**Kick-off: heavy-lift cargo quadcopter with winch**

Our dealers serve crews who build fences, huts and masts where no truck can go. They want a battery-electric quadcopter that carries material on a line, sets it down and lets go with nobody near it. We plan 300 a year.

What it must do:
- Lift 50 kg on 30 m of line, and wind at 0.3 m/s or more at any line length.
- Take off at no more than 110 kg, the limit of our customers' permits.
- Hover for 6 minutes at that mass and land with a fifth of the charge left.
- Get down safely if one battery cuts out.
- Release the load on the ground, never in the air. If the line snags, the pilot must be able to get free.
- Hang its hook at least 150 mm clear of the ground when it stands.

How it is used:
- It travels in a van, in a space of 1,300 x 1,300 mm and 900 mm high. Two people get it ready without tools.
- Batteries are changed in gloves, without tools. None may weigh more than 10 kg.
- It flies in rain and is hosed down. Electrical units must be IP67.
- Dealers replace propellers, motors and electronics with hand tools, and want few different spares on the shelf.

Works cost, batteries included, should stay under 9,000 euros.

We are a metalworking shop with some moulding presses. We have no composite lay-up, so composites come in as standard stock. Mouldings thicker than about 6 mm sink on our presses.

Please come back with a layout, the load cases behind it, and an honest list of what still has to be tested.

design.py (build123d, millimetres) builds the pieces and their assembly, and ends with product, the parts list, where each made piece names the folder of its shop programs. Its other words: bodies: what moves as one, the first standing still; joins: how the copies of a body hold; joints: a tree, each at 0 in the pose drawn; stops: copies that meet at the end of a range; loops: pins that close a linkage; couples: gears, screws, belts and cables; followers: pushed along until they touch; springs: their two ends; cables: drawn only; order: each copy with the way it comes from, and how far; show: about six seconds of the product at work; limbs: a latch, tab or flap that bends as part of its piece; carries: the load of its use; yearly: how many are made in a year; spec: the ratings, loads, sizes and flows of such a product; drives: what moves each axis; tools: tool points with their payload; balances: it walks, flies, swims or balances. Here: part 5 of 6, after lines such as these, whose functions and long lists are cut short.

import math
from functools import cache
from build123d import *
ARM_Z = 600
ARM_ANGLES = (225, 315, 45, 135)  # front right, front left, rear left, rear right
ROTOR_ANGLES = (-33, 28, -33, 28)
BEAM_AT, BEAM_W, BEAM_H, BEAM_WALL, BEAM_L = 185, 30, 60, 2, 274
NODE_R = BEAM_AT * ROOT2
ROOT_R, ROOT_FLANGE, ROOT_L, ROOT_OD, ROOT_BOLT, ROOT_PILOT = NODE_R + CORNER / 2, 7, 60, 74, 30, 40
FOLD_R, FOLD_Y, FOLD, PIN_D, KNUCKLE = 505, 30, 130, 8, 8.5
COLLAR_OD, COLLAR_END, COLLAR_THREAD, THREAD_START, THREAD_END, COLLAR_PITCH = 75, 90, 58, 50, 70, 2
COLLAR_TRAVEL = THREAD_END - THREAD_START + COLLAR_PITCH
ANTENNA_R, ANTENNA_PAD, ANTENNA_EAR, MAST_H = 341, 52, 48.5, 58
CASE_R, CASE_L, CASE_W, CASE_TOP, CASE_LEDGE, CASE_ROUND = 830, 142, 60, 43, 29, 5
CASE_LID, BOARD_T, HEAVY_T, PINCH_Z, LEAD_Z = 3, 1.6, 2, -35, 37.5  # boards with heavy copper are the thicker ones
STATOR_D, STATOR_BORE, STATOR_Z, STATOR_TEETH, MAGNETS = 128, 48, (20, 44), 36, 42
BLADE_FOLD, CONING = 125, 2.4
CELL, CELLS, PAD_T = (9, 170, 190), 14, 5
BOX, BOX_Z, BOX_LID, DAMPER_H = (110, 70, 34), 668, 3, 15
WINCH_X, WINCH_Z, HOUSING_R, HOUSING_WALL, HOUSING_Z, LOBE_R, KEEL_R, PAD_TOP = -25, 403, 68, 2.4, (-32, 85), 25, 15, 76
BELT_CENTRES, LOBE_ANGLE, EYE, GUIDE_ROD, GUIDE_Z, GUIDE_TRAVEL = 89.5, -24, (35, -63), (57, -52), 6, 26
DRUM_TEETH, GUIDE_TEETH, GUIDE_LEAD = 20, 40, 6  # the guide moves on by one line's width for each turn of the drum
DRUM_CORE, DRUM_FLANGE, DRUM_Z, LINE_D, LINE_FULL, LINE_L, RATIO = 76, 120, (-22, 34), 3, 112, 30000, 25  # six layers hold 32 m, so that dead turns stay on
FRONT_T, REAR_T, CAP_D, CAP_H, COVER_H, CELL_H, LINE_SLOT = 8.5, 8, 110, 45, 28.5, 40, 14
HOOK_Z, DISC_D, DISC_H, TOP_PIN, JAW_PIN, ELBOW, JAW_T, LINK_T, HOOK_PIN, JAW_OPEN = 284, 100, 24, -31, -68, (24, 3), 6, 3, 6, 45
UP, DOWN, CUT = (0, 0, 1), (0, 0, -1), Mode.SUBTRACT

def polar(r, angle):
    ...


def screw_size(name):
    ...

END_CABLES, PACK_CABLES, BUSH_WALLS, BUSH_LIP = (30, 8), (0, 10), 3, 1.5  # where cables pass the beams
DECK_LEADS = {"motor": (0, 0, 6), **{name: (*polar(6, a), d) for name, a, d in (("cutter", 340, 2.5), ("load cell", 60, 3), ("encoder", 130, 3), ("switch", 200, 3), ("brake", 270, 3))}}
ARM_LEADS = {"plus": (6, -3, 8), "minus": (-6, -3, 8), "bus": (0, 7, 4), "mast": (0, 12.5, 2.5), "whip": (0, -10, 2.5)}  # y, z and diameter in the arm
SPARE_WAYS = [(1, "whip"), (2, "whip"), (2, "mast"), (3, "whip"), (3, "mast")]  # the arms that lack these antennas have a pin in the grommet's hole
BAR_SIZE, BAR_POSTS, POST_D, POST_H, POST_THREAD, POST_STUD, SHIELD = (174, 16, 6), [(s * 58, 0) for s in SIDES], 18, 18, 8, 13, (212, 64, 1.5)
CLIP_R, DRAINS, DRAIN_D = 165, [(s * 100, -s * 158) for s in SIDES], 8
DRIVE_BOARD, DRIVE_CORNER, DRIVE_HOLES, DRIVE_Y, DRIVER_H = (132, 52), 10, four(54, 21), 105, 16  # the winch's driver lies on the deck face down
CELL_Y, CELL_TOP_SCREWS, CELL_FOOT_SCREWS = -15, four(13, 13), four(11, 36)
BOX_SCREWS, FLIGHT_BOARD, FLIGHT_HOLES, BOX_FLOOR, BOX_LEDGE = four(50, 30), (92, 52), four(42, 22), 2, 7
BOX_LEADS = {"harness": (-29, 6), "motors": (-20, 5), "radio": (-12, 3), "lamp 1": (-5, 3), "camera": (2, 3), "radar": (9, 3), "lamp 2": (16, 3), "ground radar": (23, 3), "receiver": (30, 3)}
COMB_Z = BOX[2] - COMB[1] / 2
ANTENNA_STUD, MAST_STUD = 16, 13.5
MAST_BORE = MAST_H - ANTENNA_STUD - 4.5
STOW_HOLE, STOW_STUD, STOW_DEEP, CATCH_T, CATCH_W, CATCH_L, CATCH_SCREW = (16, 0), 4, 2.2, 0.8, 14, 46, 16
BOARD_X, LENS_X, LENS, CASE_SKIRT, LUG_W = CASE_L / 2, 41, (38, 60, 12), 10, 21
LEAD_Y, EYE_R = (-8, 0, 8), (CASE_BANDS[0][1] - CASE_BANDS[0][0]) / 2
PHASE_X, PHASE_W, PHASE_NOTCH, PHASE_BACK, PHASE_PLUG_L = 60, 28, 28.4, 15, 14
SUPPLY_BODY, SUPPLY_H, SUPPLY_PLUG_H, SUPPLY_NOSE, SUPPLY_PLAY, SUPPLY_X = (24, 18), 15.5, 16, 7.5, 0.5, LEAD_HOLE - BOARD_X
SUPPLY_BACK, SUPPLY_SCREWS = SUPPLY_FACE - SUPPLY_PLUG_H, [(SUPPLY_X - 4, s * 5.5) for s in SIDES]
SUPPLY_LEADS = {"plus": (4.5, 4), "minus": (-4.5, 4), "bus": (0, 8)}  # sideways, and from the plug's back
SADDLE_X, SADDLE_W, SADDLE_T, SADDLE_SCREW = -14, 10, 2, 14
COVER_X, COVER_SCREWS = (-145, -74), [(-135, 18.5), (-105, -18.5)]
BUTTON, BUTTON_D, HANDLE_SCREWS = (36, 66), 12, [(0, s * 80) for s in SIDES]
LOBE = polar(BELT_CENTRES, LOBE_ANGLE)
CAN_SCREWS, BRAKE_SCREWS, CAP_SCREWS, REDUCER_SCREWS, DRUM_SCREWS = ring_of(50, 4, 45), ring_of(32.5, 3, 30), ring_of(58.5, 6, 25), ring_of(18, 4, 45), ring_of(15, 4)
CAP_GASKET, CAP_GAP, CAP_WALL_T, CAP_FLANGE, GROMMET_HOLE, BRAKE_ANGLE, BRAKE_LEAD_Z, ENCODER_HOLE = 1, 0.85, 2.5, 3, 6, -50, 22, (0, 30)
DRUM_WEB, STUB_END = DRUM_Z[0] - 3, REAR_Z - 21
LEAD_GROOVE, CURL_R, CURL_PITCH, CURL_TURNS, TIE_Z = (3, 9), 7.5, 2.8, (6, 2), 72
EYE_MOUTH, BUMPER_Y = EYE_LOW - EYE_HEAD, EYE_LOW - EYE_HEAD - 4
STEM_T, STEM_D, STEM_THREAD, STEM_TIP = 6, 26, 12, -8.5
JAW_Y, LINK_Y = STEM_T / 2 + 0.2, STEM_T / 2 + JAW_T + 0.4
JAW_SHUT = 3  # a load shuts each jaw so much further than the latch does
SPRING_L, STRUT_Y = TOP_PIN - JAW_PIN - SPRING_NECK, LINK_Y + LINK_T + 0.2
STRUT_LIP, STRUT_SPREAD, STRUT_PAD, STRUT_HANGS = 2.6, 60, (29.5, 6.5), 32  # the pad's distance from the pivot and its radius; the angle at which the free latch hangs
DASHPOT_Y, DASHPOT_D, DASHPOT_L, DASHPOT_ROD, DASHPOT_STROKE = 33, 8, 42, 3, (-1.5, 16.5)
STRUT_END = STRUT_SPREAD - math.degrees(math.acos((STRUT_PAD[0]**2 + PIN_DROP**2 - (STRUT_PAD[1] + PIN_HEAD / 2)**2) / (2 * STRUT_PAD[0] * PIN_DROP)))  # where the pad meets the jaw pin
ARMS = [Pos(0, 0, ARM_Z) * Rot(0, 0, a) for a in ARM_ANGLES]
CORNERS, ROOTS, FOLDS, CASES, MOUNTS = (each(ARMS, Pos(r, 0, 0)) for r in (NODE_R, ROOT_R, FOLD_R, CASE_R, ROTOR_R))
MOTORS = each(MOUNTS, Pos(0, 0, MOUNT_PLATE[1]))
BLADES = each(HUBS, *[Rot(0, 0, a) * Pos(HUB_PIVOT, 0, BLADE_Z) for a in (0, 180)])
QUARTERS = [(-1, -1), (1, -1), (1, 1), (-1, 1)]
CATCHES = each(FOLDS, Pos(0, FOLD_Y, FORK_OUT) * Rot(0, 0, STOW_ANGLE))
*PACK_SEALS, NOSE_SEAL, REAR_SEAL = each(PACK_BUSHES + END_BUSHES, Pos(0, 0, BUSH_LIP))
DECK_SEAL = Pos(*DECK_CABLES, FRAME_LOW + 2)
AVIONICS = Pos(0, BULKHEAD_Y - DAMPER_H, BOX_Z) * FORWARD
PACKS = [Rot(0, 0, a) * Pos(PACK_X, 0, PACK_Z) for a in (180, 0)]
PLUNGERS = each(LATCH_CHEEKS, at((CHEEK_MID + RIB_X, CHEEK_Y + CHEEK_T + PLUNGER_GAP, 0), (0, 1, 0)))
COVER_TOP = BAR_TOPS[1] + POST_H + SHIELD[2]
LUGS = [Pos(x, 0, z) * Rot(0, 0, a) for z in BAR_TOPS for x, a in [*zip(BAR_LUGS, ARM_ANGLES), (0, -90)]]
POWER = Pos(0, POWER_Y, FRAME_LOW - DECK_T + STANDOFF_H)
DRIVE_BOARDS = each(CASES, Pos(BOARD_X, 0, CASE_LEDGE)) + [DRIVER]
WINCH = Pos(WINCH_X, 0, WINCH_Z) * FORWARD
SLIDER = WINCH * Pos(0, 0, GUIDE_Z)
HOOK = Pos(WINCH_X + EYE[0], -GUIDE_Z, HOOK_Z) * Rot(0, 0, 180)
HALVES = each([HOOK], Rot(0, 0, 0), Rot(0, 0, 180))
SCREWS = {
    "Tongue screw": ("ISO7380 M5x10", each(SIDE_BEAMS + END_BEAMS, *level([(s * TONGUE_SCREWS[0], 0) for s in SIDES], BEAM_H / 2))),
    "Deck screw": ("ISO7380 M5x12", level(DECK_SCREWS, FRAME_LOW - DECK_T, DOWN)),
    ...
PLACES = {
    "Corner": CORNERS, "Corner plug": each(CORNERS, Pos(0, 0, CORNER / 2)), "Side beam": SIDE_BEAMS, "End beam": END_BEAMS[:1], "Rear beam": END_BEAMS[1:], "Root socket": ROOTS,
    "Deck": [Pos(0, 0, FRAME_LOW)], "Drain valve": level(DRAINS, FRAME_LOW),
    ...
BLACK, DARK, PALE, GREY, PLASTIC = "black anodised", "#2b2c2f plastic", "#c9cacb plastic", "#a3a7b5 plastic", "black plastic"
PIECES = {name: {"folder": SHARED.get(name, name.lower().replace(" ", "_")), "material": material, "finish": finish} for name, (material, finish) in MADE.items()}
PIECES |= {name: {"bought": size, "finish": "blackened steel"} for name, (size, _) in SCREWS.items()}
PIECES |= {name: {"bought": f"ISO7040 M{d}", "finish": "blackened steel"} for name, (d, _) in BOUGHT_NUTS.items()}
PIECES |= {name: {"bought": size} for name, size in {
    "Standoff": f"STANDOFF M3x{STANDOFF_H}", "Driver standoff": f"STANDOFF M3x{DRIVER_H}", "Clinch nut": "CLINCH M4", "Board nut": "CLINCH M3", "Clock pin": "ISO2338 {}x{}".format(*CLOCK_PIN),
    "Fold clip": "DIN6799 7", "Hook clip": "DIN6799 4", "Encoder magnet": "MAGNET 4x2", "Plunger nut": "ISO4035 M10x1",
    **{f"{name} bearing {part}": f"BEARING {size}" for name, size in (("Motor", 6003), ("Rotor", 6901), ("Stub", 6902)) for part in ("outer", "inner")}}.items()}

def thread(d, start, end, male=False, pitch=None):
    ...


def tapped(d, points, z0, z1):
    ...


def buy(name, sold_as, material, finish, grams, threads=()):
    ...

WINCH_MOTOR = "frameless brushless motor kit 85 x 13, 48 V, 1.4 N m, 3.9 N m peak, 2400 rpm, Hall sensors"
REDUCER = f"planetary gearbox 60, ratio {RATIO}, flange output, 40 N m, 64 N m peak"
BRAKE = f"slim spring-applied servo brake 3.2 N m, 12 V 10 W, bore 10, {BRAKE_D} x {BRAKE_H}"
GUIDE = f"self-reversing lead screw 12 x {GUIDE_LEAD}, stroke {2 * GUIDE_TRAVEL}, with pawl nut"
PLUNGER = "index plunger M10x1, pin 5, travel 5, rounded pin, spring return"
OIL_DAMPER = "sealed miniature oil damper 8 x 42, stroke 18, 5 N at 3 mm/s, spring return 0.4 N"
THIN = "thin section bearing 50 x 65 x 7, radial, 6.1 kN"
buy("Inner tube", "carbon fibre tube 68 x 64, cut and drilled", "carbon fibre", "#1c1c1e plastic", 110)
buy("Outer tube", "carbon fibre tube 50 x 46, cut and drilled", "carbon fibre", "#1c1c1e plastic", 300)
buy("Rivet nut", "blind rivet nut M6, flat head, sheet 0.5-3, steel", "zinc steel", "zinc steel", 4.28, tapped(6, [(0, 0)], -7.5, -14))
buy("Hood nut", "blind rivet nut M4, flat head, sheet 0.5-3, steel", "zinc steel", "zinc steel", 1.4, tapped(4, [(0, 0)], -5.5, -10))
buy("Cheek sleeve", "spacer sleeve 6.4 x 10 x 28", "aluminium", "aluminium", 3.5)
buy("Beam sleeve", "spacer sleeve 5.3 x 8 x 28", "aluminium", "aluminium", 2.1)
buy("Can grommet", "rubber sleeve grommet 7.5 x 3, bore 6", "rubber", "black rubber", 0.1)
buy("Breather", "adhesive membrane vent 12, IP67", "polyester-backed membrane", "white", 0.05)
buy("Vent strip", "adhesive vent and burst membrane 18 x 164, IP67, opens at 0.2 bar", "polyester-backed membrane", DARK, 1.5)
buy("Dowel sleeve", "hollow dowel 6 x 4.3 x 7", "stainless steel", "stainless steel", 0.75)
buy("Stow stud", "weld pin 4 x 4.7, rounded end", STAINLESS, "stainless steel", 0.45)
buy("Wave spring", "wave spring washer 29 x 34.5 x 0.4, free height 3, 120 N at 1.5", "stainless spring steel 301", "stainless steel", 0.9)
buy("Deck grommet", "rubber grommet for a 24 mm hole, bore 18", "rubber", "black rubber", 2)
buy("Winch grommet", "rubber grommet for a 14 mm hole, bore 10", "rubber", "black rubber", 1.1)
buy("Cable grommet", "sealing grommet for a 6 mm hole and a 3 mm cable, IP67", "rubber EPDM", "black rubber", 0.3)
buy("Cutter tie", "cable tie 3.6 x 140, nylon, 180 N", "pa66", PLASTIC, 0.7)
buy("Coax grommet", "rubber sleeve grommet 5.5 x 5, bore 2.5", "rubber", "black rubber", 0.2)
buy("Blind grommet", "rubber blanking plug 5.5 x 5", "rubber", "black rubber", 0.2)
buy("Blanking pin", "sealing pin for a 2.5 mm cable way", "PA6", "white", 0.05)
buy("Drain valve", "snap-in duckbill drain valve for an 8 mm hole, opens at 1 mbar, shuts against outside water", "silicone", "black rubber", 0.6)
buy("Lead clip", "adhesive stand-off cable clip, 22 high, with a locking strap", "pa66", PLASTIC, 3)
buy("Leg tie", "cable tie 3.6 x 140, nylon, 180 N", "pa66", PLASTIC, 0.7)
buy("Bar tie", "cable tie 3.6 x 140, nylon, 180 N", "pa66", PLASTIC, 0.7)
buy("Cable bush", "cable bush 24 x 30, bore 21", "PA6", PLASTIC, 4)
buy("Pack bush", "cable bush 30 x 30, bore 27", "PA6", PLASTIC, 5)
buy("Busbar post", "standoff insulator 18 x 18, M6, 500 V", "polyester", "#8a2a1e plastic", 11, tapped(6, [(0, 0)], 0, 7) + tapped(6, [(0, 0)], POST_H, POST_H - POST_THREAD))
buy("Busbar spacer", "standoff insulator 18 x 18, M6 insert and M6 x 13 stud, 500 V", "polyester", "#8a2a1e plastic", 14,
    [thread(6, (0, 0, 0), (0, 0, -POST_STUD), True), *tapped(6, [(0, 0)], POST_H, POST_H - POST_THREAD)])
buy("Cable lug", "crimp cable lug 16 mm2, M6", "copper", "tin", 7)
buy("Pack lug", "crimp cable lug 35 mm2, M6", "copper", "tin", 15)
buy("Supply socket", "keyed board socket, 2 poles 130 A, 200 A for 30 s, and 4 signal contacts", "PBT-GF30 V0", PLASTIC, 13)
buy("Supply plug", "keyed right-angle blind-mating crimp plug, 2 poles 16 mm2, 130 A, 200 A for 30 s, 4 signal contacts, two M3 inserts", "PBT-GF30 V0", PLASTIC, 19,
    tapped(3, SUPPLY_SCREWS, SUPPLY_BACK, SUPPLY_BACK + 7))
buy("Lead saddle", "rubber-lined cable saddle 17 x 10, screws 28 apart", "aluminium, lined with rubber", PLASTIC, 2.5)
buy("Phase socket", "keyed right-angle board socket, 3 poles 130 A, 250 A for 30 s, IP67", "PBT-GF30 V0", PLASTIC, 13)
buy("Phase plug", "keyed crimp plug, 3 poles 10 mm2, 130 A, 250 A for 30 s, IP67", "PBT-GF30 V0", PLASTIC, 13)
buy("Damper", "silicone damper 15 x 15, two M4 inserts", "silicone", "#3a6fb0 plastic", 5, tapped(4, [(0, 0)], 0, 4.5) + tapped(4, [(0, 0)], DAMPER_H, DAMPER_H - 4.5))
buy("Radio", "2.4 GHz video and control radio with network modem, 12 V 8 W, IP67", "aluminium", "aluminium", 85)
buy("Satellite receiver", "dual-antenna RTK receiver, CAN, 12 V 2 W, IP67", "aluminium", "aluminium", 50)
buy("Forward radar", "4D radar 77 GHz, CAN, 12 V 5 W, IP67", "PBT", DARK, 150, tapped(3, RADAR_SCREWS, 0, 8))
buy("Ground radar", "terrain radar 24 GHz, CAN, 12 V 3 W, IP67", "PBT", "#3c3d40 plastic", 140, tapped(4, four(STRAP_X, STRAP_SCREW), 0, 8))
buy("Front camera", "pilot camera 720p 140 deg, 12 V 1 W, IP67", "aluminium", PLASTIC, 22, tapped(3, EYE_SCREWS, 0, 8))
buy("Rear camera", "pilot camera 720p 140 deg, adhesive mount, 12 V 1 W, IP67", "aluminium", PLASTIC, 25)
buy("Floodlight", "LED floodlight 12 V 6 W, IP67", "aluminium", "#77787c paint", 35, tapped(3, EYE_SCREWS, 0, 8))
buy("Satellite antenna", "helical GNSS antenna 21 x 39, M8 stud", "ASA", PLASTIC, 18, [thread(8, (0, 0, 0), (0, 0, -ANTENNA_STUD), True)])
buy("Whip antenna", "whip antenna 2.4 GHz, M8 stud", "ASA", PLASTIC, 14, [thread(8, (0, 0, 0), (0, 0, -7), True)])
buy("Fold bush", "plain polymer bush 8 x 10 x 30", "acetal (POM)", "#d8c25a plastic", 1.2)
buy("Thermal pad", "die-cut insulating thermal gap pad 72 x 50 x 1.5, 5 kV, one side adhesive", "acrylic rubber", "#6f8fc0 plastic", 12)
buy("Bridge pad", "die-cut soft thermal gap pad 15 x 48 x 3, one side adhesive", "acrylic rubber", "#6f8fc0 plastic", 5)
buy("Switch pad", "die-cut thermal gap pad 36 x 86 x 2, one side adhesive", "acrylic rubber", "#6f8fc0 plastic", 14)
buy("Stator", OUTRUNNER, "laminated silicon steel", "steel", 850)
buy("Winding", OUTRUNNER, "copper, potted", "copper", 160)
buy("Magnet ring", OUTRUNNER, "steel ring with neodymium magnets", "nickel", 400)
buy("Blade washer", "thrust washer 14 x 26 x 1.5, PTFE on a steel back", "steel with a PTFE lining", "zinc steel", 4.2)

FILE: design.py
buy("Disc spring", "disc spring DIN 2093 C, 28 x 14.2 x 0.8, 800 N", "stainless spring steel 301", "stainless steel", 2.9)
buy("Pack plug", "skirted battery plug 300 A, 450 A for 30 s, potted female contacts floating 1 mm, with signal contacts, IP67 mated", "PBT-GF30 V0", PLASTIC, 85)
buy("Pack socket", "battery inlet 300 A, 450 A for 30 s, with moulded-in power and signal blades, IP67 mated", "PBT-GF30 V0", PLASTIC, 105)
buy("Pole ring", "O-ring 40 x 3.5, silicone 50 Shore A", "silicone", "#b3261e plastic", 1.5)
buy("Pack button", "push button M12x0.75, IP67, 24 V 2 A", "aluminium", PLASTIC, 5, [thread(BUTTON_D, (0, 0, 0), (0, 0, -10), True, 0.75)])
buy("Button nut", "panel nut M12x0.75", "brass", "nickel", 1.2, [thread(BUTTON_D, (0, 0, 0), (0, 0, 2.5), False, 0.75)])
buy("Cell", "lithium polymer pouch cell 3.7 V 20 Ah, 25 C", "aluminium", "aluminium", 400)
buy("Cell link", "aluminium cell link 12 x 30 x 1", "aluminium", "aluminium", 1)
buy("Floor pad", "adhesive foam pad 126 x 170 x 5", "foam", "black foam", 10)
buy("Side pad", "adhesive foam pad 170 x 190 x 8 with a slip film", "foam", "black foam", 20)
buy("End pad", "adhesive foam pad 40 x 140 x 20 with a slip film", "foam", "black foam", 8)
buy("Top pad", "adhesive foam pad 100 x 18 x 40", "foam", "black foam", 5)
buy("Pack fuse", "battery fuse 400 A 70 V with weld blades", "copper in a ceramic body", "white", 24)
buy("Thermistor", "NTC thermistor 10k, surface type 4 x 12", "epoxy", PLASTIC, 0.2)
buy("Pack handle", "flat strap handle, screws 160 apart, 250 N", "PVC on a spring steel band", PLASTIC, 28)
buy("Plunger body", PLUNGER, "zinc steel", "zinc steel", 10, [thread(10, (0, 0, -1), (0, 0, -17), True, 1)])
buy("Plunger pin", PLUNGER, "steel pin, blackened, with a pa6 knob", "black", 10)
buy("Load cell", "flanged load cell 150 kg, moment-compensated to 100 N m, IP67", "aluminium", BLACK, 210, tapped(6, CELL_TOP_SCREWS, CELL_H, CELL_H - 14))
buy("Winch stator", WINCH_MOTOR, "laminated silicon steel and copper", "copper", 336)
buy("Winch magnets", WINCH_MOTOR, "steel ring with neodymium magnets", "nickel", 120)
buy("Brake key", "parallel key A 3 x 3 x 10", "steel C45", "steel", 0.7)
buy("Brake body", BRAKE, "mild steel S235", "zinc steel", 360)
buy("Brake disc", BRAKE, "steel hub, aluminium disc with linings", "black linings", 40)
buy("Reducer case", REDUCER, "steel", "steel", 430, tapped(4, REDUCER_SCREWS, 25, 14))
buy("Reducer output", REDUCER, "steel", "steel", 160, tapped(5, DRUM_SCREWS, DRUM_WEB + 5, DRUM_WEB + 15))
buy("Reducer input", REDUCER, "steel", "steel", 25)
buy("Wound line", "braided HMPE line 3 mm, 32 m, 9 kN, with a spliced eye", "HMPE cord", "#55565a plastic", 170)
buy("Drum bearing outer", THIN, "bearing steel", "ground steel", 30)
buy("Drum bearing inner", THIN, "bearing steel", "ground steel", 21)
buy("Drum pulley", "timing pulley HTD 3M, 20 teeth, 9 mm belt, bore 6", "aluminium 6061", "aluminium", 10.6, [thread(3, (3, 0, 3.75), (7, 0, 3.75))])
buy("Guide pulley", "timing pulley HTD 3M, 40 teeth, 9 mm belt, bore 10", "aluminium 6061", "aluminium", 46, [thread(5, (5, 0, 3.75), (14, 0, 3.75))])
buy("Belt", "timing belt round-tooth 3 mm, 9 wide, endless, 270 long, 90 teeth", "rubber", "black rubber", 6)
buy("Encoder", "magnetic angle encoder module 22 x 22, 14 bit, 3.3 V, potted", "FR4", "green", 3)
buy("Guide screw", GUIDE, "stainless steel", "stainless steel", 115)
buy("Guide nut", GUIDE, "bronze", "bronze", 25)
buy("Guide bar", "ground stainless shaft 8 f7 x 128", "stainless steel", "stainless steel", 50)
buy("Guide bush", "flanged polymer bush 10 x 12 x 8", "acetal (POM)", "#d8c25a plastic", 0.6)
buy("Line cutter", "hot-wire line cutter in a flared ceramic eye 13 x 28, 12 V 18 W, with a retractile lead", "ceramic", "white", 8)
buy("Hook damper", OIL_DAMPER, "stainless steel", "black", 9)
buy("Hook damper rod", OIL_DAMPER, "stainless steel", "stainless steel", 2)
buy("Hook switch", "flat inductive proximity switch 20 x 32 x 8, 8 mm on all metals, NPN, 12 V, IP67", "PBT", PLASTIC, 12)
for name in ("Belt", "Leg tie", "Bar tie", "Cutter tie", "Winch grommet", "Cable grommet", "Drain valve", "Wave spring", "Stow catch"):
    PIECES[name]["flexible"] = True
PIECES["Outer ferrule"]["threads"] = [thread(COLLAR_THREAD, (THREAD_START, 0, 0), (THREAD_END, 0, 0), True, COLLAR_PITCH)]
PIECES["Lock collar"]["threads"] = [thread(COLLAR_THREAD, (THREAD_START, 0, 0), (THREAD_END, 0, 0), False, COLLAR_PITCH)]
PIECES["Antenna mast"]["threads"] = [thread(10, (0, 0, -3), (0, 0, -MAST_STUD), True), thread(8, (0, 0, MAST_H), (0, 0, MAST_BORE + 2))]
PIECES["Antenna clamp"]["threads"] = tapped(10, [(0, 0)], ANTENNA_PAD, ROOT_OD / 2) + tapped(4, [(0, -ANTENNA_EAR)], 6.5, 0.5)
PIECES["Hook stem"]["threads"] = [thread(STEM_THREAD, (0, 0, STEM_TIP), (0, 0, 3 - DISC_H), True)]
PIECES["Hook disc"]["threads"] = tapped(STEM_THREAD, [(0, 0)], -DISC_H, -5.2)


# ---------------------------------------------------------------- bodies, joins and joints
def every(*names):
    return [f"{name}-{k + 1}" for name in names for k in range(len(PLACES[name]))]


def share(k, of, *names):
    """The copies that belong to the k-th of so many equal sets."""
    return [copy for name in names for copy in every(name)[k * len(PLACES[name]) // of:(k + 1) * len(PLACES[name]) // of]]


def place_of(copy):
    name, _, number = copy.rpartition("-")
    return PLACES[name][int(number) - 1]


def point(frame, *p):
    return list((frame * Pos(*p)).position)


def way(frame, *v):
    return [round(b - a, 6) for a, b in zip(frame.position, point(frame, *v))]


def join(how, copies, hosts):
    """Spreads the copies evenly over their hosts."""
    copies, hosts = (every(c) if isinstance(c, str) else c for c in (copies, hosts))
    return [[copy, hosts[k * len(hosts) // len(copies)], how] for k, copy in enumerate(copies)]


def joint(name, kind, on, frame, axis, where=(0, 0, 0), **more):
    return {"name": name, "type": kind, "on": on, "moves": name, "at": point(frame, *where), "axis": way(frame, *axis), **more}


BLADE_NAMES, CORE_NAMES = ([copy for k in range(2) for copy in share(k, 2, f"Clockwise {part}", f"Anticlockwise {part}")] for part in ("blade", "core"))
LENSES = every("Red lens", "Green lens")
DRIVE_SET = ("Controller board", "Supply socket", "Supply plug", "Phase socket", "Phase plug")
BODIES, JOINTS, STOPS, DRIVES, LIMBS, FOLLOWERS = {"frame": ["Corner-1"]}, [], [], [], [], []
RELEASE = 360 * COLLAR_TRAVEL / COLLAR_PITCH
# For folding, every hub is turned across its arm and both blades are laid inward along it.
FOLDED_BLADES = {f"blade {k + 1}": 90 * (-1) ** k for k in range(8)}
STOWED = {f"rotor {k + 1}": (ARM_ANGLES[k] + 90 - ROTOR_ANGLES[k]) % 360 for k in range(4)} | FOLDED_BLADES
for k in range(4):
    n = k + 1
    BODIES[f"arm {n}"] = [*[f"{name}-{n}" for name in DRIVE_SET], f"Clock pin-{2 * n}", LENSES[k], *every("Whip antenna")[:k == 0], *share(
        k, 4, "Outer ferrule", "Fold bush", "Outer tube", "Controller case", "Thermal pad", "Bridge pad", "Supply seal", "Controller gasket", "Controller lid", "Case pinch screw", "Controller board screw",
        "Controller lid screw", "Motor mount", "Mount pinch screw", "Band pinch screw", "Clamp cap", "Mount lock screw", "Lead cover", "Lead cover screw", "Window pod half", "Plain pod half", "Pod grille", "Pod screw",
        "Motor base", "Motor bolt", "Stator", "Winding", "Motor bearing outer", "Wave spring", "Lead carrier", "Lead saddle", "Carrier screw", "Saddle screw", "Supply plug screw")]
    BODIES[f"collar {n}"] = [f"Lock collar-{n}"]
    BODIES[f"rotor {n}"] = share(k, 4, "Bell", "Magnet ring", "Motor shaft", "Motor bearing inner", "Bearing spacer", "Retainer", "Retainer screw", "Hub", "Hub cap", "Hub bolt",
                                 "Blade bush", "Blade washer", "Disc spring", "Blade bolt", "Blade nut")
    # The collar holds the arm spread; folded, it lies against its stop and the catch holds it. The collar's 5 degree taper holds it by friction only, which shaking can beat; the second lock that must keep it from turning is still missing.
    JOINTS += [joint(f"arm {n}", "hinge", "frame", FOLDS[k], UP, (0, FOLD_Y, 0), range=[0, FOLD], after={f"collar {n}": RELEASE, **STOWED}, holds_by=[f"Lock collar-{n}", f"Inner ferrule-{n}"]),
               joint(f"collar {n}", "screw", f"arm {n}", FOLDS[k], (1, 0, 0), pitch=COLLAR_PITCH, range=[0, RELEASE], comes_out=True),
               joint(f"rotor {n}", "hinge", f"arm {n}", MOTORS[k], UP)]
    STOPS += [{"joint": f"arm {n}", "at": angle, "between": [f"Outer ferrule-{n}", f"Inner ferrule-{n}"]} for angle in (0, FOLD)]
    LIMBS += [{"name": f"catch {n}", "of": f"Stow catch-{n}", "box": [[CATCH_W / 2 + 1, -CATCH_W, -1], [CATCH_L + 1, CATCH_W, 2]], "at": point(CATCHES[k], CATCH_W / 2 + 1, 0, CATCH_T / 2),
               "axis": way(CATCHES[k], 0, -1, 0), "range": [0, 7], "with": [f"Stow stud-{n}"]}]
    FOLLOWERS += [{"joint": f"catch {n}", "between": [f"Stow stud-{n}", f"Outer ferrule-{n}"], "toward": -1}]
    DRIVES += [{"joint": f"rotor {n}", "by": [f"Stator-{n}", f"Magnet ring-{n}"], "rated": 17, "peak": 35, "speed": 3500 * 6}]
    for b in (2 * k, 2 * k + 1):
        BODIES[f"blade {b + 1}"] = [BLADE_NAMES[b], CORE_NAMES[b], f"Blade sleeve-{b + 1}"]
        JOINTS += [joint(f"blade {b + 1}", "hinge", f"rotor {n}", BLADES[b], UP, range=[-BLADE_FOLD, BLADE_FOLD], holds_by=[f"Blade washer-{2 * b + 1}", BLADE_NAMES[b]])]
for k in range(2):
    n = k + 1
    BODIES[f"pack {n}"] = share(k, 2, "Pack case", "Pack base", "Pack lid", "Pack plug", "Plug screw", "Pack board", "Pack board screw", "Pack button", "Button nut", "Pack screw", "Foot guard", "Head guard", "Cell",
                                "Cell link", "Pack fuse", "Thermistor", "Floor pad", "Side pad", "End pad", "Top pad", "Pack handle", "Handle screw", "Heat plate", "Heat plate screw", "Board nut",
                                "Switch pad", "Vent strip")
    BODIES[f"latch {n}"] = [f"Plunger pin-{n}"]
    BODIES[f"jaw {n}"] = [f"Jaw-{n}", f"Elbow pin-{n}", f"Hook clip-{n + 2}"] + ["Jaw pin-1", "Hook clip-2"] * (k == 0)
    BODIES[f"link {n}"] = [f"Link-{n}"]
    JOINTS += [joint(f"latch {n}", "slide", "frame", PLUNGERS[k], UP, range=[0, 5]),
               joint(f"pack {n}", "slide", "frame", PACKS[k], UP, range=[0, 225], comes_out=True, after={f"latch {n}": 5}, holds_by=[f"Plunger pin-{n}", f"Pack case-{n}"])]
BODIES |= {
    "drum": every("Drum", "Wound line", "Drum screw", "Reducer output", "Drum bearing outer", "Stub bearing inner", "Encoder magnet", "Drum pulley", "Drum set screw"),
    "winch rotor": every("Winch shaft", "Rotor hub", "Winch magnets", "Rotor bearing inner", "Brake key", "Brake disc", "Reducer input"),
    "guide screw": every("Guide screw", "Guide pulley", "Guide set screw"), "guide": every("Slider", "Guide nut", "Line cutter"),
    "hook": every("Hook disc", "Hook stem", "Top pin", "Hook spring", "Hook damper") + ["Hook clip-1"], "hook latch": every("Hook latch"), "hook damper": every("Hook damper rod")}
JOINTS += [joint("drum", "hinge", "frame", WINCH, DOWN), joint("winch rotor", "hinge", "frame", WINCH, DOWN), joint("guide screw", "hinge", "frame", WINCH, DOWN, (*LOBE, 0)),
           joint("guide", "slide", "frame", SLIDER, UP, (*LOBE, 0), range=[-GUIDE_TRAVEL, GUIDE_TRAVEL]),
           joint("hook", "cord", "guide", SLIDER, (0, -1, 0), (EYE[0], EYE_MOUTH, 0), range=[HOOK_Z - WINCH_Z - BUMPER_Y, LINE_L]),
           *[joint(f"link {k + 1}", "hinge", "hook", HALVES[k], (0, 1, 0), (0, 0, TOP_PIN)) for k in range(2)],
           joint("jaw 1", "hinge", "link 1", HALVES[0], (0, 1, 0), (ELBOW[0], 0, JAW_PIN + ELBOW[1])),
           joint("jaw 2", "hinge", "jaw 1", HALVES[1], (0, 1, 0), (0, 0, JAW_PIN), range=[-2 * JAW_SHUT, 2 * JAW_OPEN], after={"hook latch": STRUT_HANGS}, holds_by="load"),
           joint("hook latch", "hinge", "hook", HOOK, (0, 1, 0), (0, -STRUT_Y, TOP_PIN), range=[0, STRUT_END], after={"jaw 2": -2 * JAW_SHUT}, holds_by=["Hook latch-1", "Jaw pin-1"]),
           joint("hook damper", "slide", "hook", PLACES["Hook damper"][0], UP, range=list(DASHPOT_STROKE))]
STOPS += [{"joint": "jaw 2", "at": angle, "between": ["Jaw pin-1", "Hook stem-1"]} for angle in (-2 * JAW_SHUT, 2 * JAW_OPEN)]
STOPS += [{"joint": "hook latch", "at": angle, "between": ["Hook latch-1", "Jaw pin-1"]} for angle in (0, STRUT_END)]
FOLLOWERS += [{"joint": "hook damper", "between": ["Hook damper rod-1", "Jaw pin-1"], "toward": -1}]
SPRINGS = [{"copy": "Hook spring-1", "from": ["jaw 1", point(PLACES["Hook spring"][0], 0, 0, 0)], "to": ["hook", point(PLACES["Hook spring"][0], 0, 0, SPRING_L)]}]
LOOPS = [{"between": ["link 2", "jaw 2"], "at": point(HALVES[1], ELBOW[0], -LINK_Y, JAW_PIN + ELBOW[1]), "axis": [0, 1, 0]},
         {"between": ["hook", "jaw 1"], "type": "slot", "at": point(HOOK, 0, 0, JAW_PIN), "axis": [0, 1, 0], "along": list(UP)}]
COUPLES = [{"follows": "winch rotor", "drive": "drum", "ratio": RATIO, "between": ["Reducer input-1", "Reducer output-1"], "unit": True},
           {"follows": "guide screw", "drive": "drum", "between": ["Guide pulley-1", "Drum pulley-1"], "belt": "Belt-1"},
           # The nut turns back at each end of its stroke while the screw turns on; this is one stroke
           {"follows": "guide", "drive": "guide screw", "ratio": GUIDE_LEAD / 360, "between": ["Guide nut-1", "Guide screw-1"], "unit": True},
           # The line pays out 342 mm a turn from the outer layer and 248 from the inner; this is the outer one
           {"follows": "hook", "drive": "drum", "ratio": math.pi * (LINE_FULL - LINE_D) / 360, "drum": "Drum-1"}]
DRIVES += [{"joint": "drum", "by": ["Winch stator-1", "Winch magnets-1"], "rated": 31, "peak": 64, "speed": 96 * 6, "brake": True}]
# Every machine screw without a locking nut has a locking patch on its thread; only the two threads that are bonded for good are listed
JOINS = [
    *join("glue", "Retainer screw", "Motor shaft"), *join("glue", "Hook stem", "Hook disc"), *join("glue", "Hook damper", "Hook disc"),
    *join("press", "Corner plug", "Corner"), *join("crimp", every("Rivet nut")[:2], ["Side beam-2"]), *join("crimp", every("Rivet nut")[2:], ["Side beam-1"]),
    *join("crimp", "Hood nut", every("Side beam", "End beam", "Rear beam")),
    *join("glue", "Corner", [f"Side beam-{k}" for k in (1, 2, 2, 1)]), *join("glue", "Corner", every("End beam", "Rear beam")),  # epoxy; the screws hold the frame while it cures, and stay
    # Rain is kept out of the power bay by the hood's gasket, the seals, and a bead of non-setting sealant under the deck; the bead is not drawn
    *join("glue", "Corner seal", "Corner"), *join("glue", "Hood gasket", "Hood"), *join("press", every("Nose seal", "Rear seal"), "Cable bush"), *join("press", "Pack seal", "Pack bush"),
    *join("press", "Deck seal", "Deck grommet"), *join("glue", "Box seal", "Avionics box"), *join("glue", "Breather", "Avionics lid"),
    *join("solder", "Supply socket", "Controller board"), *join("solder", "Phase socket", "Controller board"), *join("press", "Supply plug", "Supply socket"), *join("press", "Phase plug", "Phase socket"),
    *join("glue", "Splice", "Leg"), *join("weld", "Stow stud", "Stow catch"), *join("glue", every("Clock pin")[::2], "Root socket"), *join("glue", every("Clock pin")[1::2], "Outer ferrule"),
    *join("glue", "Pack bush", "Side beam"), *join("glue", "Cable bush", every("End beam", "Rear beam")), *join("press", every("Standoff", "Driver standoff"), "Deck"), *join("press", "Clinch nut", "Bulkhead"),
    *join("glue", every("Radio", "Satellite receiver"), "Bulkhead"), ["Rear camera-1", "Rear beam-1", "glue"],
    *join("press", "Blanking pin", [f"Root grommet-{k + 1}" for k, _ in SPARE_WAYS]), *join("glue", "Lead clip", "Deck"),
    *join("press", "Root grommet", "Root socket"), *join("press", every("Coax grommet", "Blind grommet"), "Root socket"), *join("tie", "Leg tie", ["Leg-2"]), *join("tie", "Bar tie", ["Crossbar-1"]),
    *join("clamp", "Antenna clamp", every("Root socket")[:2]), *join("clamp", "Radar strap", ["Crossbar-1"]),
    *[pair for half in ("Tee half", "Tee back half") for pair in join("clamp", half, "Leg") + join("clamp", half, "Crossbar") + join("clamp", half, [f"Skid-{k}" for k in (1, 2, 2, 1)])],
    *join("glue", "Inner tube", "Root socket"), *join("glue", "Inner ferrule", "Inner tube"), *join("glue", "Outer tube", "Outer ferrule"), *join("press", "Fold bush", "Outer ferrule"),
    *join("clamp", "Controller case", "Outer tube"), *join("clamp", "Motor mount", "Outer tube"), *join("glue", LENSES, "Controller lid"),
    *join("press", "Supply seal", "Controller case"), *join("glue", "Clamp cap", "Motor mount"), *join("glue", "Bridge pad", "Controller board"), *join("glue", "Switch pad", "Heat plate"),
    *join("glue", "Thermal pad", "Controller case"), *join("glue", "Pod grille", "Window pod half"),
    *join("glue", "Stator", "Motor base"), *join("press", every("Motor bearing outer")[::2], "Motor base"), *join("press", "Motor bearing inner", "Motor shaft"),
    *join("press", "Motor shaft", "Bell"), *join("glue", "Magnet ring", "Bell"), *join("overmould", CORE_NAMES, "Blade sleeve"), *join("overmould", BLADE_NAMES, CORE_NAMES), *join("overmould", BLADE_NAMES, "Blade sleeve"),
    *join("glue", "Foot guard", "Pack case"), *join("glue", "Head guard", "Pack lid"), *join("glue", "Floor pad", "Pack base"), *join("glue", "Cell", "Floor pad"), *join("glue", "Vent strip", "Pack base"),
    *join("glue", "Side pad", [f"Cell-{k}" for k in (CELLS, 1, 2 * CELLS, CELLS + 1)]), *[pair for pads in ("End pad", "Top pad") for pair in join("glue", pads, every("Cell")[CELLS // 2::CELLS])],
    *join("press", "Board nut", "Heat plate"), *join("glue", "Pack buffer", ["Latch cheek-1", "Pack cheek-1", "Pack cheek-2", "Latch cheek-2"]),
    *[[link, share(k, 2, "Cell")[i + j], "weld"] for k in range(2) for i, link in enumerate(share(k, 2, "Cell link")) for j in (0, 1)],  # by laser, on the tabs
    *join("weld", "Pack fuse", every("Cell")[::CELLS]), *join("glue", "Thermistor", every("Cell")[CELLS // 2::CELLS]),
    # The base is bedded in silicone. Heat plate, lid and plug are screwed down on a bead of non-setting sealant, so that board, fuse and plug can be changed; the bead is not drawn
    *join("glue", "Pack base", "Pack case"),
    *join("glue", "Winch stator", "Motor can"), *join("glue", "Winch magnets", "Rotor hub"), *join("press", "Rotor hub", "Winch shaft"), *join("press", "Rotor bearing inner", "Winch shaft"),
    # The rotor's bearings are pressed on their shaft first, and slide into their seats in retaining compound.
    # The drum's bearings are set in retaining compound, which cures once the reducer's flange has drawn the drum to its place.
    *join("glue", "Rotor bearing outer", ["Motor can-1", "Front plate-1"]), *join("glue", "Drum bearing inner", "Motor can"), *join("glue", "Drum bearing outer", "Drum"), *join("glue", "Stub bearing inner", "Drum"),
    *join("tie", "Cutter tie", "Guide bar"), *join("press", "Can grommet", "Motor can"), *join("glue", "Hook bumper", "Winch housing"),
    *join("glue", "Stub bearing outer", "Rear plate"), *join("press", "Guide bush", ["Front plate-1", "Rear plate-1"]), *join("glue", every("Guide nut", "Line cutter"), "Slider"),
    *join("linked", "Wound line", "Drum"), *join("glue", "Guide bar", "Front plate"), *join("snap", "Fold clip", "Fold pin"),
    *join("snap", "Hook clip", every("Top pin", "Jaw pin", "Elbow pin")), *join("glue", "Encoder magnet", "Drum"), *join("glue", "Encoder", "Rear cover"), *join("glue", "Hook switch", "Winch housing"),
]


# ---------------------------------------------------------------- order of assembly
def put(copies, come=None, travel=0, frame=Location()):
    """One step; the way that it comes from is given in the frame."""
    step = {"put": every(copies) if isinstance(copies, str) else copies}
    return [step | {"from": way(frame, *come), "travel": travel} if come else step]


def own(copies, travel=None, come=UP):
    """Each copy comes in along one of its own axes; screws need no travel given."""
    steps = {}
    for copy in every(copies) if isinstance(copies, str) else copies:
        steps.setdefault(tuple(round(v, 5) + 0.0 for v in way(place_of(copy), *come)), []).append(copy)
        travel = travel or screw_size(SCREWS[copy.rpartition("-")[0]][0])[2] + 2
    return [{"put": names, "from": list(axis), "travel": travel} for axis, names in steps.items()]


def group(name, steps):
    return [{"group": name, "steps": steps}]


OUT, IN, LEFT, RIGHT = (1, 0, 0), (-1, 0, 0), (0, 1, 0), (0, -1, 0)


def motor_steps(k):
    def mine(*names):
        return share(k, 4, *names)

    rings = list(zip(mine("Motor bearing outer"), mine("Motor bearing inner")))
    return [*group(f"bell {k + 1}", put(mine("Bell")) + put(mine("Magnet ring"), DOWN, 45) + put(mine("Motor shaft"), UP, 70)),
            *group(f"motor {k + 1}", [*put(mine("Motor base")), *put(mine("Stator", "Winding"), UP, 40), *put(list(rings[0]), DOWN, 25), *put(mine("Bearing spacer"), UP, 30), *put(mine("Wave spring"), UP, 15),
                                      *put(list(rings[1]), UP, 20), *put([f"@bell {k + 1}"], UP, 50), *put(mine("Retainer"), DOWN, 15), *own(mine("Retainer screw"))])]


def drive_steps(n):
    """The n-th controller board with its sockets; a rotor's takes its seal before it goes in, and the winch's its plug."""
    board = DRIVE_BOARDS[n - 1]
    return group(f"controller {n}", [*put([f"Controller board-{n}"]), *put([f"Phase socket-{n}"], UP, 6, board), *put([f"Supply socket-{n}"], DOWN, 6, board),
                                     *put([f"Supply {'seal' if n <= 4 else 'plug'}-{n}"], DOWN, 18, board)])


def arm_steps(k):
    """The root socket is bolted on first, so that a straight driver reaches its bolts; the finished arm is then bonded into it and pinned.
    The controller's case is pinched only when its board has found the plug."""
    def mine(*names):
        return share(k, 4, *names)

    arm, n, (root_pin, fold_pin) = ARMS[k], k + 1, mine("Clock pin")
    blanks = [pin for pin, (j, _) in zip(every("Blanking pin"), SPARE_WAYS) if j == k]
    return [*group(f"root {n}", put(mine("Root socket")) + put(mine("Root grommet"), IN, 8, arm) + own(blanks, 8, DOWN)), *put([f"@root {n}"], OUT, 10, arm), *own(mine("Root bolt")),
            *group(f"leads {n}", [*put(mine("Lead carrier")), *put([f"Supply plug-{n}"], UP, 5), *own(mine("Supply plug screw")), *put(mine("Lead saddle"), UP, 5), *own(mine("Saddle screw"))]),
            *group(f"pod {n}", put(mine("Window pod half")) + put(mine("Pod grille"), RIGHT, 25, arm)),
            *motor_steps(k), *drive_steps(n), *group(f"catch {n}", put(mine("Stow catch")) + put(mine("Stow stud"), DOWN, 5)), *group(f"arm {n}", [
                *put(mine("Outer ferrule")), *put(mine("Fold bush"), UP, 35), *put(mine("Inner ferrule"), IN, 60, arm), *put([f"@catch {n}"], UP, 10), *own(mine("Catch screw")),
                *put(mine("Fold pin"), UP, 68), *own(mine("Fold clip"), 12, IN), *put(mine("Inner tube"), IN, 80, arm), *own(mine("Ferrule screw")),
                *put(mine("Outer tube"), OUT, 80, arm), *put([fold_pin], UP, 8), *put(mine("Lock collar"), OUT, 635, arm),
                *put(mine("Controller case"), OUT, 335, arm), *put([f"@leads {n}"], OUT, 360, arm), *own(mine("Carrier screw")), *put(mine("Motor mount"), OUT, 185, arm), *own(mine("Mount lock screw")),
                *own(mine("Mount pinch screw")), *own(mine("Band pinch screw")), *put(mine("Clamp cap"), DOWN, 12),
                *put(mine("Thermal pad"), UP, 25), *put([f"@controller {n}"], UP, 45), *own(mine("Controller board screw")), *own(mine("Case pinch screw")),
                *put(mine("Bridge pad"), UP, 15), *put(mine("Controller gasket"), UP, 5),
                *put(mine("Controller lid"), UP, 15), *own(mine("Controller lid screw")), *put([LENSES[k]], UP, 12), *put([f"@motor {n}"], UP, 10), *own(mine("Motor bolt")),
                *put([f"Phase plug-{n}"], OUT, 10, arm), *put(mine("Lead cover"), UP, 20), *own(mine("Lead cover screw")),
                *put([f"@pod {n}"], LEFT, 55, arm), *put(mine("Plain pod half"), RIGHT, 55, arm), *own(mine("Pod screw"))]),
            *put([f"@arm {n}"], OUT, 60, arm), *put([root_pin], UP, 8)]


def gear_steps(k):
    """One skid with its two legs, which are splayed and so must be on it before their sockets are screwed to the frame."""
    def mine(name):
        return [f"{name}-{n}" for n in ((1, 4), (2, 3))[k]]

    return [*group(f"gear {k + 1}", [*put([f"Skid-{k + 1}"]), *own(mine("Splice"), 45, OUT), *own(mine("Leg"), 50), *own(mine("Leg socket"), 40), *own(mine("Leg bolt"))]),
            *put([f"@gear {k + 1}"], DOWN, 10)]


def propeller_steps(k):
    def mine(*names):
        return share(k, 4, *names)

    washers, blades = mine("Blade washer"), (2 * k, 2 * k + 1)
    moulded = [step for b in blades for step in group(f"blade {b + 1}", put([f"Blade sleeve-{b + 1}"]) + put([CORE_NAMES[b]], UP, 60) + put([BLADE_NAMES[b]], UP, 60))]
    return moulded + group(f"propeller {k + 1}", [*put(mine("Hub")), *put(mine("Blade bush"), UP, 22), *put(mine("Disc spring"), UP, 22), *put(washers[::2], UP, 22),
                                                  *[step for b in blades for step in put([f"@blade {b + 1}"], UP, 22)], *put(washers[1::2], UP, 5),
                                                  *put(mine("Hub cap"), UP, 5), *own(mine("Blade bolt")), *own(mine("Blade nut"), 12)]) + put([f"@propeller {k + 1}"], UP, 10) + own(mine("Hub bolt"))


def pack_steps(k):
    def mine(*names):
        return share(k, 2, *names)

    return [*group(f"pack lid {k + 1}", [*put(mine("Pack lid")), *put(mine("Pack plug"), DOWN, 20), *own(mine("Plug screw")),
                                         *put(mine("Pack button"), UP, 20), *put(mine("Button nut"), DOWN, 40), *put(mine("Pack handle"), UP, 5), *own(mine("Handle screw"))]),
            *group(f"switch {k + 1}", [*put(mine("Heat plate")), *put(mine("Board nut", "Switch pad"), UP, 5), *put(mine("Pack board"), UP, 5), *own(mine("Pack board screw"))]),
            *group(f"pack {k + 1}", [*put(mine("Pack base")), *put(mine("Floor pad"), UP, 5), *[s for cell in mine("Cell") for s in put([cell], UP, 200)], *put(mine("Cell link", "Pack fuse"), UP, 15),
                                     *put(mine("Thermistor", "Top pad"), UP, 15), *[s for pad, side in zip(mine("Side pad", "End pad"), (OUT, IN, LEFT, RIGHT)) for s in put([pad], side, 10, PACKS[k])],
                                     *put(mine("Pack case"), UP, 230), *put([f"@switch {k + 1}"], UP, 5), *own(mine("Heat plate screw")), *put([f"@pack lid {k + 1}"], UP, 30), *own(mine("Pack screw")),
                                     *put(mine("Vent strip"), DOWN, 5), *put(mine("Foot guard"), DOWN, 25), *put(mine("Head guard"), UP, 45)]),
            {"put": [f"@pack {k + 1}"], "from": list(UP), "travel": 240},
            *group(f"latch {k + 1}", put(mine("Plunger body", "Plunger pin")) + own(mine("Plunger nut"), 18, DOWN)), *put([f"@latch {k + 1}"], UP, 18, PLUNGERS[k])]


def pole_steps(k):
    """A busbar with its lugs, and the shield over them."""
    cable_lugs, pack_lugs, lug_screws = share(k, 2, "Cable lug"), share(k, 2, "Pack lug"), dict(zip(every("Cable lug", "Pack lug"), every("Lug screw")))
    return [*put(("Plus busbar", "Minus busbar")[k], UP, 10), *own(share(k, 2, "Busbar spacer"), POST_STUD + 2), *put(cable_lugs + pack_lugs, UP, 10),
            *own([lug_screws[lug] for lug in cable_lugs + pack_lugs]), *put(share(k, 2, "Busbar shield"), UP, 10)]


FORE, AFT = (0, -1, 0), (0, 1, 0)
WINCH_STEPS = [
    *group("winch rotor", put("Winch shaft") + put("Rotor hub", AFT, 70) + put("Winch magnets", AFT, 70)
           + put(["Rotor bearing outer-1", "Rotor bearing inner-1"], AFT, 45) + put(["Rotor bearing outer-2", "Rotor bearing inner-2"], FORE, 35)),
    *group("front plate", put("Front plate") + put(["Guide bush-1"], AFT, 12)),
    *group("rear plate", put("Rear plate") + put(every("Stub bearing outer", "Stub bearing inner"), FORE, 12) + put(["Guide bush-2"], FORE, 12)),
    *group("drum", put("Drum") + put("Encoder magnet", AFT, 6) + [{"put": ["Wound line-1"], "in_place": "wound"}]),
    *group("guide", put("Slider") + put(every("Guide screw", "Guide nut"), AFT, 100) + put("Guide bar", AFT, 100)),
    *group("rear cover", put("Rear cover") + put("Encoder", FORE, 30) + own(["Cable grommet-2"], 8)),
    *group("front cap", put("Front cap") + own(["Cable grommet-1"], 8)),
    *group("cradle", put("Cradle") + put("Doubler", UP, 50) + own("Doubler screw")),

    *group("winch", [
        *put("Motor can"), *own("Can grommet", 6), *put(every("Drum bearing outer", "Drum bearing inner"), AFT, 15), *put(every("Reducer case", "Reducer output", "Reducer input"), AFT, 10), *own("Reducer screw"),
        *put("Winch stator", FORE, 40), *put(["@winch rotor"], FORE, 80), *put(["@front plate"], FORE, 35), *own("Can screw"),
        *put("Brake key", UP, 6), *put(every("Brake body", "Brake disc"), FORE, 25), *own("Brake screw"), *put("Cap gasket", FORE, 25), *put(["@front cap"], FORE, 45), *own("Cap screw"),
        *put(["@drum"], AFT, 60), *own("Drum screw"), *put(["@guide"], AFT, 160), {"put": ["Cutter tie-1"], "in_place": "tied"},
        *put(every("Dowel sleeve")[2:], AFT, 6), *put("Winch housing", AFT, 150), *own("Front plate screw"), *put(every("Dowel sleeve")[:2], AFT, 6),
        *put(["@rear plate"], AFT, 35), *own("Winch grommet", 8), *put("Line cutter", DOWN, 30), *put("Hook bumper", DOWN, 10),
        *put(every("Drum pulley", "Guide pulley"), AFT, 25), *own(every("Drum set screw", "Guide set screw"), 10),
        {"put": ["Belt-1"], "in_place": "wound"},  # it is looped over both pulleys before they slide on together
        *put(["@rear cover"], AFT, 30), *own("Rear cover screw"), *put("Hook switch", DOWN, 10), *put("Load cell", UP, 10), *own("Load cell foot bolt"),
        *put(["@cradle"], UP, 10), *own("Load cell top bolt")]),
    *put(["@winch"], DOWN, 10), *own("Cradle bolt"),
    *[s for k in (1, 2) for s in group(f"jaw {k}", put([f"Jaw-{k}"]) + own([f"Elbow pin-{k}"], 15) + own([f"Link-{k}"], 8) + own([f"Hook clip-{k + 2}"], 10, IN))],
    *group("hook", [*put("Hook stem"), *put(["@jaw 1"], AFT, 15), *put(["@jaw 2"], FORE, 15), *own("Jaw pin", 32), *own("Hook latch", 30), *own("Top pin", 35),
                    *own(every("Hook clip")[:2], 10, IN), *put("Hook spring", OUT, 10), *put("Hook disc", UP, 25), *put(every("Hook damper", "Hook damper rod"), UP, 66)]),
    *put(["@hook"], DOWN, 20)]  # the top pin is drawn once more to take the line's eye
ORDER = [
    *group("left side", put(["Side beam-2"]) + put(["Corner-2"], FORE, 45) + put(["Corner-3"], AFT, 45)),
    *put(["Side beam-1"]), *put(["Corner-1"], FORE, 45), *put(["Corner-4"], AFT, 45), *put(every("End beam", "Rear beam"), OUT, 45), *put(["@left side"], OUT, 45), *own("Tongue screw"),
    *put("Rivet nut", DOWN, 18), *put("Hood nut", UP, 14), *own(every("Cable bush", "Pack bush"), 32), *own(every("Nose seal", "Rear seal", "Pack seal"), 6),
    *put(every("Corner seal")[::2], DOWN, 16), *put(every("Corner seal")[1::2], UP, 16),
    *own(every("Pack cheek", "Latch cheek", "Pack socket"), 10, OUT), *put("Pole ring", UP, 30), *put("Pack buffer", UP, 6), *own("Cheek bolt"), *own("Cheek sleeve", 42), *own("Cheek nut", 12),
    *own("Socket bolt"), *own(every("Beam sleeve")[:4], 42), *own("Socket nut", 12), *put("Rear camera", AFT, 10),
    *group("nose", [*put("Bulkhead"), *own("Clinch nut", 5), *put("Damper", FORE, 5), *own(every("Damper screw")[:4]), *put("Avionics box", FORE, 5), *own(every("Damper screw")[4:]),
                    *put("Flight board", FORE, 30), *own("Flight board screw"), *put("Box seal", FORE, 14), *put("Box gasket", FORE, 5), *put("Avionics lid", FORE, 5), *own("Avionics lid screw"),
                    *put("Breather", FORE, 5), *put(every("Radio", "Satellite receiver"), FORE, 10)]),
    *group("sensors", put("Sensor bracket") + put(every("Forward radar", "Front camera", "Floodlight"), FORE, 5) + own("Sensor screw")),
    *put(["@nose"], FORE, 20), *put(["@sensors"], FORE, 70), *own("Bulkhead bolt"), *own(every("Beam sleeve")[4:], 44), *own("Bulkhead nut", 16),
    *drive_steps(5),
    *group("deck", [*put("Deck"), *put(every("Standoff", "Driver standoff"), DOWN, 18), *put("Deck grommet", UP, 6), *put("Deck seal", UP, 6), *put("Busbar post", UP, 5), *own("Post screw"),
                    *put("Drain valve", UP, 12), *put("Lead clip", UP, 5), *put("Power board", UP, 5), *put(["@controller 5"], UP, 18), *own("Deck board screw"),
                    *put(["Phase plug-5"], OUT, 10)]),
    *put(["@deck"], DOWN, 50), *own("Deck screw"), *WINCH_STEPS, *gear_steps(0), *gear_steps(1), *own("Leg socket screw"), *put("Corner plug", UP, 12),
    *put(["Crossbar-1"], FORE, 30), *put(["Crossbar-2"], AFT, 30), *own("Tee back half", 20, DOWN), *own("Tee half", 20), *own("Splice screw"), *own("Tee screw"),
    *put("Radar strap", UP, 25), *put("Ground radar", DOWN, 10), *own("Strap screw"), *[{"put": [copy], "in_place": "tied"} for copy in every("Leg tie", "Bar tie")],
    *[s for k in range(4) for s in arm_steps(k)], *pole_steps(0), *pole_steps(1), *own("Busbar screw"), *own("Whip antenna", 10),
    *own(every("Coax grommet", "Blind grommet"), 8), *own("Antenna clamp", 45), *own("Antenna bolt"), *own("Antenna mast", 15), *own("Satellite antenna", 12),
    *put("Hood gasket", UP, 12), *put("Hood", UP, 40), *own("Hood screw"), *put("Nose shell", FORE, 100), *own("Nose screw"),
    *[s for k in range(4) for s in propeller_steps(k)], *pack_steps(0), *pack_steps(1)]


# ---------------------------------------------------------------- electrics
# Rails
#   51.8 V bus, 58.8 V when full: two 14-cell 20 Ah packs in parallel. Each gives 135 A in loaded hover, 270 A if it is left alone, and 386 A for the seconds of the motors' peak,
#   through a 400 A fuse, 35 mm2 silicone leads and a 300 A plug. Its board switches the plus pole and guards every cell, their warmth and its own; its button wakes it and isolates the bus.
#   12 V: three 75 V converters of 4 A on the power board, each behind its own fuse and a common surge diode. One feeds flight board, radio and receiver (1 A); one the cameras, radars
#   and lamps (1.9 A), and it backs the first up through a diode; one brake, cutter and the winch's inputs (2.5 A). Every 12 V lead to a sensor, a lamp or the winch has a resettable fuse.
#   3.3 V: a regulator on each board.
#   Switching on: a pack fills the bus's 8 mF through 55 Ohm. Every converter waits for 35 V and 2.3 s more, so that nothing draws on the bus meanwhile. The pack's board watches the bus,
#   and closes its switch when the bus is within 3 V, after 1.3 s; it gives up after 1.8 s. It stays off unless both packs answer, so that the blades of an empty bay are dead.
# Loads
#   rotor motors 1 to 4   controller board on the arm, sensorless. It takes 68 A in hover and 193 A at peak through two 16 mm2 leads, and gives 107 A and 249 A through three of 10 mm2;
#                         both sets end in keyed plugs. The board carries the arm's light, a thermistor by its bridge, and for each phase an amplifier across the shunt, biased to mid-rail
#   winch motor           fifth controller board, behind a 30 A fuse on the power board; one cable holds the phases and the Hall sensors' cores, which branch off behind the phase plug to their own socket
#   brake                 a switched 12 V output of the power board; it closes without power
#   line cutter           two switches in series on the power board, on different ports: one arms its feed and one fires it. A 1 mA test current shows an open wire or a failed switch
#   drum encoder, load cell, hook switch   inputs of the power board, which also feeds the rear camera; the drum creeps over the last half metre before the switch
#   radio, satellite receiver, both radars, front camera, floodlights   plugs of the flight board, which two harnesses join to the power board
# Signals: the four rotor controllers have a CAN bus of their own, and each a pulse line as its back-up. Packs, winch and sensors share a second CAN bus.
# On the power board, sockets that differ in their job differ in their housing. The motors' windings are potted against rain; the potting is not drawn
# Stop: the radio's disarm command stops all five controllers. A rotor also stops when both its bus and its pulse line are silent; the line cutter needs the arming command and then the disconnect command.
POWER_PLUGS = {"arm 1": (-44, -36), "flight": (-22, -36), "motors": (3, -36), "rear camera": (24, -36), "arm 2": (44, -36), "arm 4": (-53, -23), "brake": (-36, -23), "cutter": (-20, -23),
               "switch": (-3, -23), "encoder": (15, -23), "load cell": (33, -23), "arm 3": (53, -23), "pack 1": (-55, 28), "pack 2": (55, 28), "driver": (45, 36)}
PACK_PLUGS = [(42, 60), (-50, 60), (-14, 60)]  # the pack board's take cell taps, signals, and button with thermistor
HALL_PLUG, HALL_LANE = (-56, -13), -DRIVE_BOARD[1] / 2 - 9  # on the controller board, and the way of its lead along the board's edge
RED, BLACK_LEAD, WORLD = "#b3261e plastic", "black rubber", Location()
POLES = ((RED, "plus"), (BLACK_LEAD, "minus"))


def cable(d, finish, *runs):
    """Each run is a body, a frame, and points in that frame."""
    stops = [(body, Vector(point(frame, *p))) for body, frame, *points in runs for p in points]
    spots = [p for _, p in stops]
    steps = [(b - a) / (b - a).length ** 2 for a, b in zip(spots, spots[1:])]
    ways = [(a + b).normalized() for a, b in zip(steps[:1] + steps, steps + steps[-1:])]
    return {"d": d, "finish": finish, "through": [[body, list(p), list(w)] for (body, p), w in zip(stops, ways)]}


def fixed(frame, *points):
    return "frame", frame, *points


def off_board(board, x, y, rise=10):
    return fixed(board, (x, y, BOARD_T), (x, y, BOARD_T + rise))


def off_lug(number):
    return fixed(LUGS[number], (22, 0, 4.6), (36, 0, 4.6))


def into_plug(body, board, lead):
    """The end of a lead in the back of a controller's supply plug; in an arm it comes through the saddle."""
    y, z = SUPPLY_LEADS[lead]
    back, saddle = SUPPLY_X - SUPPLY_BODY[0] / 2, [SADDLE_X - BOARD_X + s * SADDLE_W for s in (-1, 1)] * (body != "frame")
    return body, board, *[(x, y, SUPPLY_BACK + z) for x in (*saddle, back - 10, back)]


def over_cover(x, d, way=1):
    """A cable's lane on the busbars' cover, from the front to the rear or the other way."""
    return fixed(WORLD, *[(x, s * way * SHIELD[1] / 2, COVER_TOP + d / 2 + 1) for s in (-1, 0, 1)])


def curl(body, frame, z, turns):
    """Turns of the cutter's lead round the guide bar, rearward from z. They are drawn gathered at both ends"""
    return body, frame * Pos(*GUIDE_ROD, z), *[(*polar(CURL_R, 180 + 90 * k), -CURL_PITCH * k / 4) for k in range(4 * turns)]


BRAKE_LOOP = [(66, 70), (63, 35), (64, 0), (70, -25), (77, BRAKE_ANGLE + 8), *[(r, BRAKE_ANGLE) for r in (66, 58, 50)]]  # radius and angle round the front cap
COIL = [(ROOT_R + 22 + 13.5 * k, *polar(r, 270 + 50 * k)) for k, r in enumerate((4, 12, *[17] * 8, 12, 4))]  # 60 mm of slack in the inner tube, of which folding draws 50


def along_arm(k, lead):
    """From the clip on the deck through the root's grommet and the coil to the controller."""
    y, z, _ = ARM_LEADS[lead]
    clip = [(CLIP_R + s * 5, y, z) for s in (-1, 1)] * (lead in SUPPLY_LEADS)
    return (fixed(ARMS[k], *clip, (NODE_R - 60, y, z), (ROOT_R - 10, y, z), (ROOT_R + 6, y, z), *[(r, y + u, z + v) for r, u, v in COIL], (FOLD_R - 15, y, z)),
            (f"arm {k + 1}", ARMS[k], (FOLD_R + 60, y, z), (CASE_R - 70, y, z)))


def through_deck(lead):
    x, y, _ = DECK_LEADS[lead]
    return fixed(DECK_SEAL, (x + 14, y - 6, 30), *[(x, y, z) for z in (10, 2, -6, -20)])


def out_of_box(lead):
    x = BOX_LEADS[lead][0]
    return fixed(AVIONICS, (x, 10 - FLIGHT_BOARD[1] / 2, COMB_Z - 6), (x, 6 - BOX[1] / 2, COMB_Z), (x, -BOX[1] / 2 - 6, COMB_Z))


def through_beam(seal, lead, inward=True):
    x, y, _ = lead
    return fixed(seal, *[(x, y, z) for z in (-BEAM_W - BUSH_LIP - 4 * (seal not in PACK_SEALS), -6, 2, 7)][::1 if inward else -1])


CABLES = []
for k in range(4):
    arm, case, board = f"arm {k + 1}", CASES[k], DRIVE_BOARDS[k]
    for pole, (finish, lead) in enumerate(POLES):
        CABLES += [cable(8, finish, off_lug(5 * pole + k), *along_arm(k, lead), into_plug(arm, board, lead))]
    side = QUARTERS[k][0]
    detour = [fixed(WORLD, (side * 72, -134, ARM_Z + 16), (side * 84, -100, ARM_Z + 26))] if k < 2 else [fixed(WORLD, (side * 64, -90, COVER_TOP - 6)), over_cover(side * 72, 4)]
    CABLES += [cable(4, BLACK_LEAD, off_board(POWER, *POWER_PLUGS[arm], 22), *detour, fixed(ARMS[k], (CLIP_R - 26, 0, 16)), *along_arm(k, "bus"), into_plug(arm, board, "bus"))]
    CABLES += [cable(6, BLACK_LEAD, (arm, case, *[(CASE_L + PHASE_PLUG_L + x, y, LEAD_Z) for x in (0, 8)]),
                     (arm, MOTORS[k], (COVER_X[1], y, 3.5), (-60, y, 5.5), (-47, y, STATOR_Z[0] - 5))) for y in LEAD_Y]
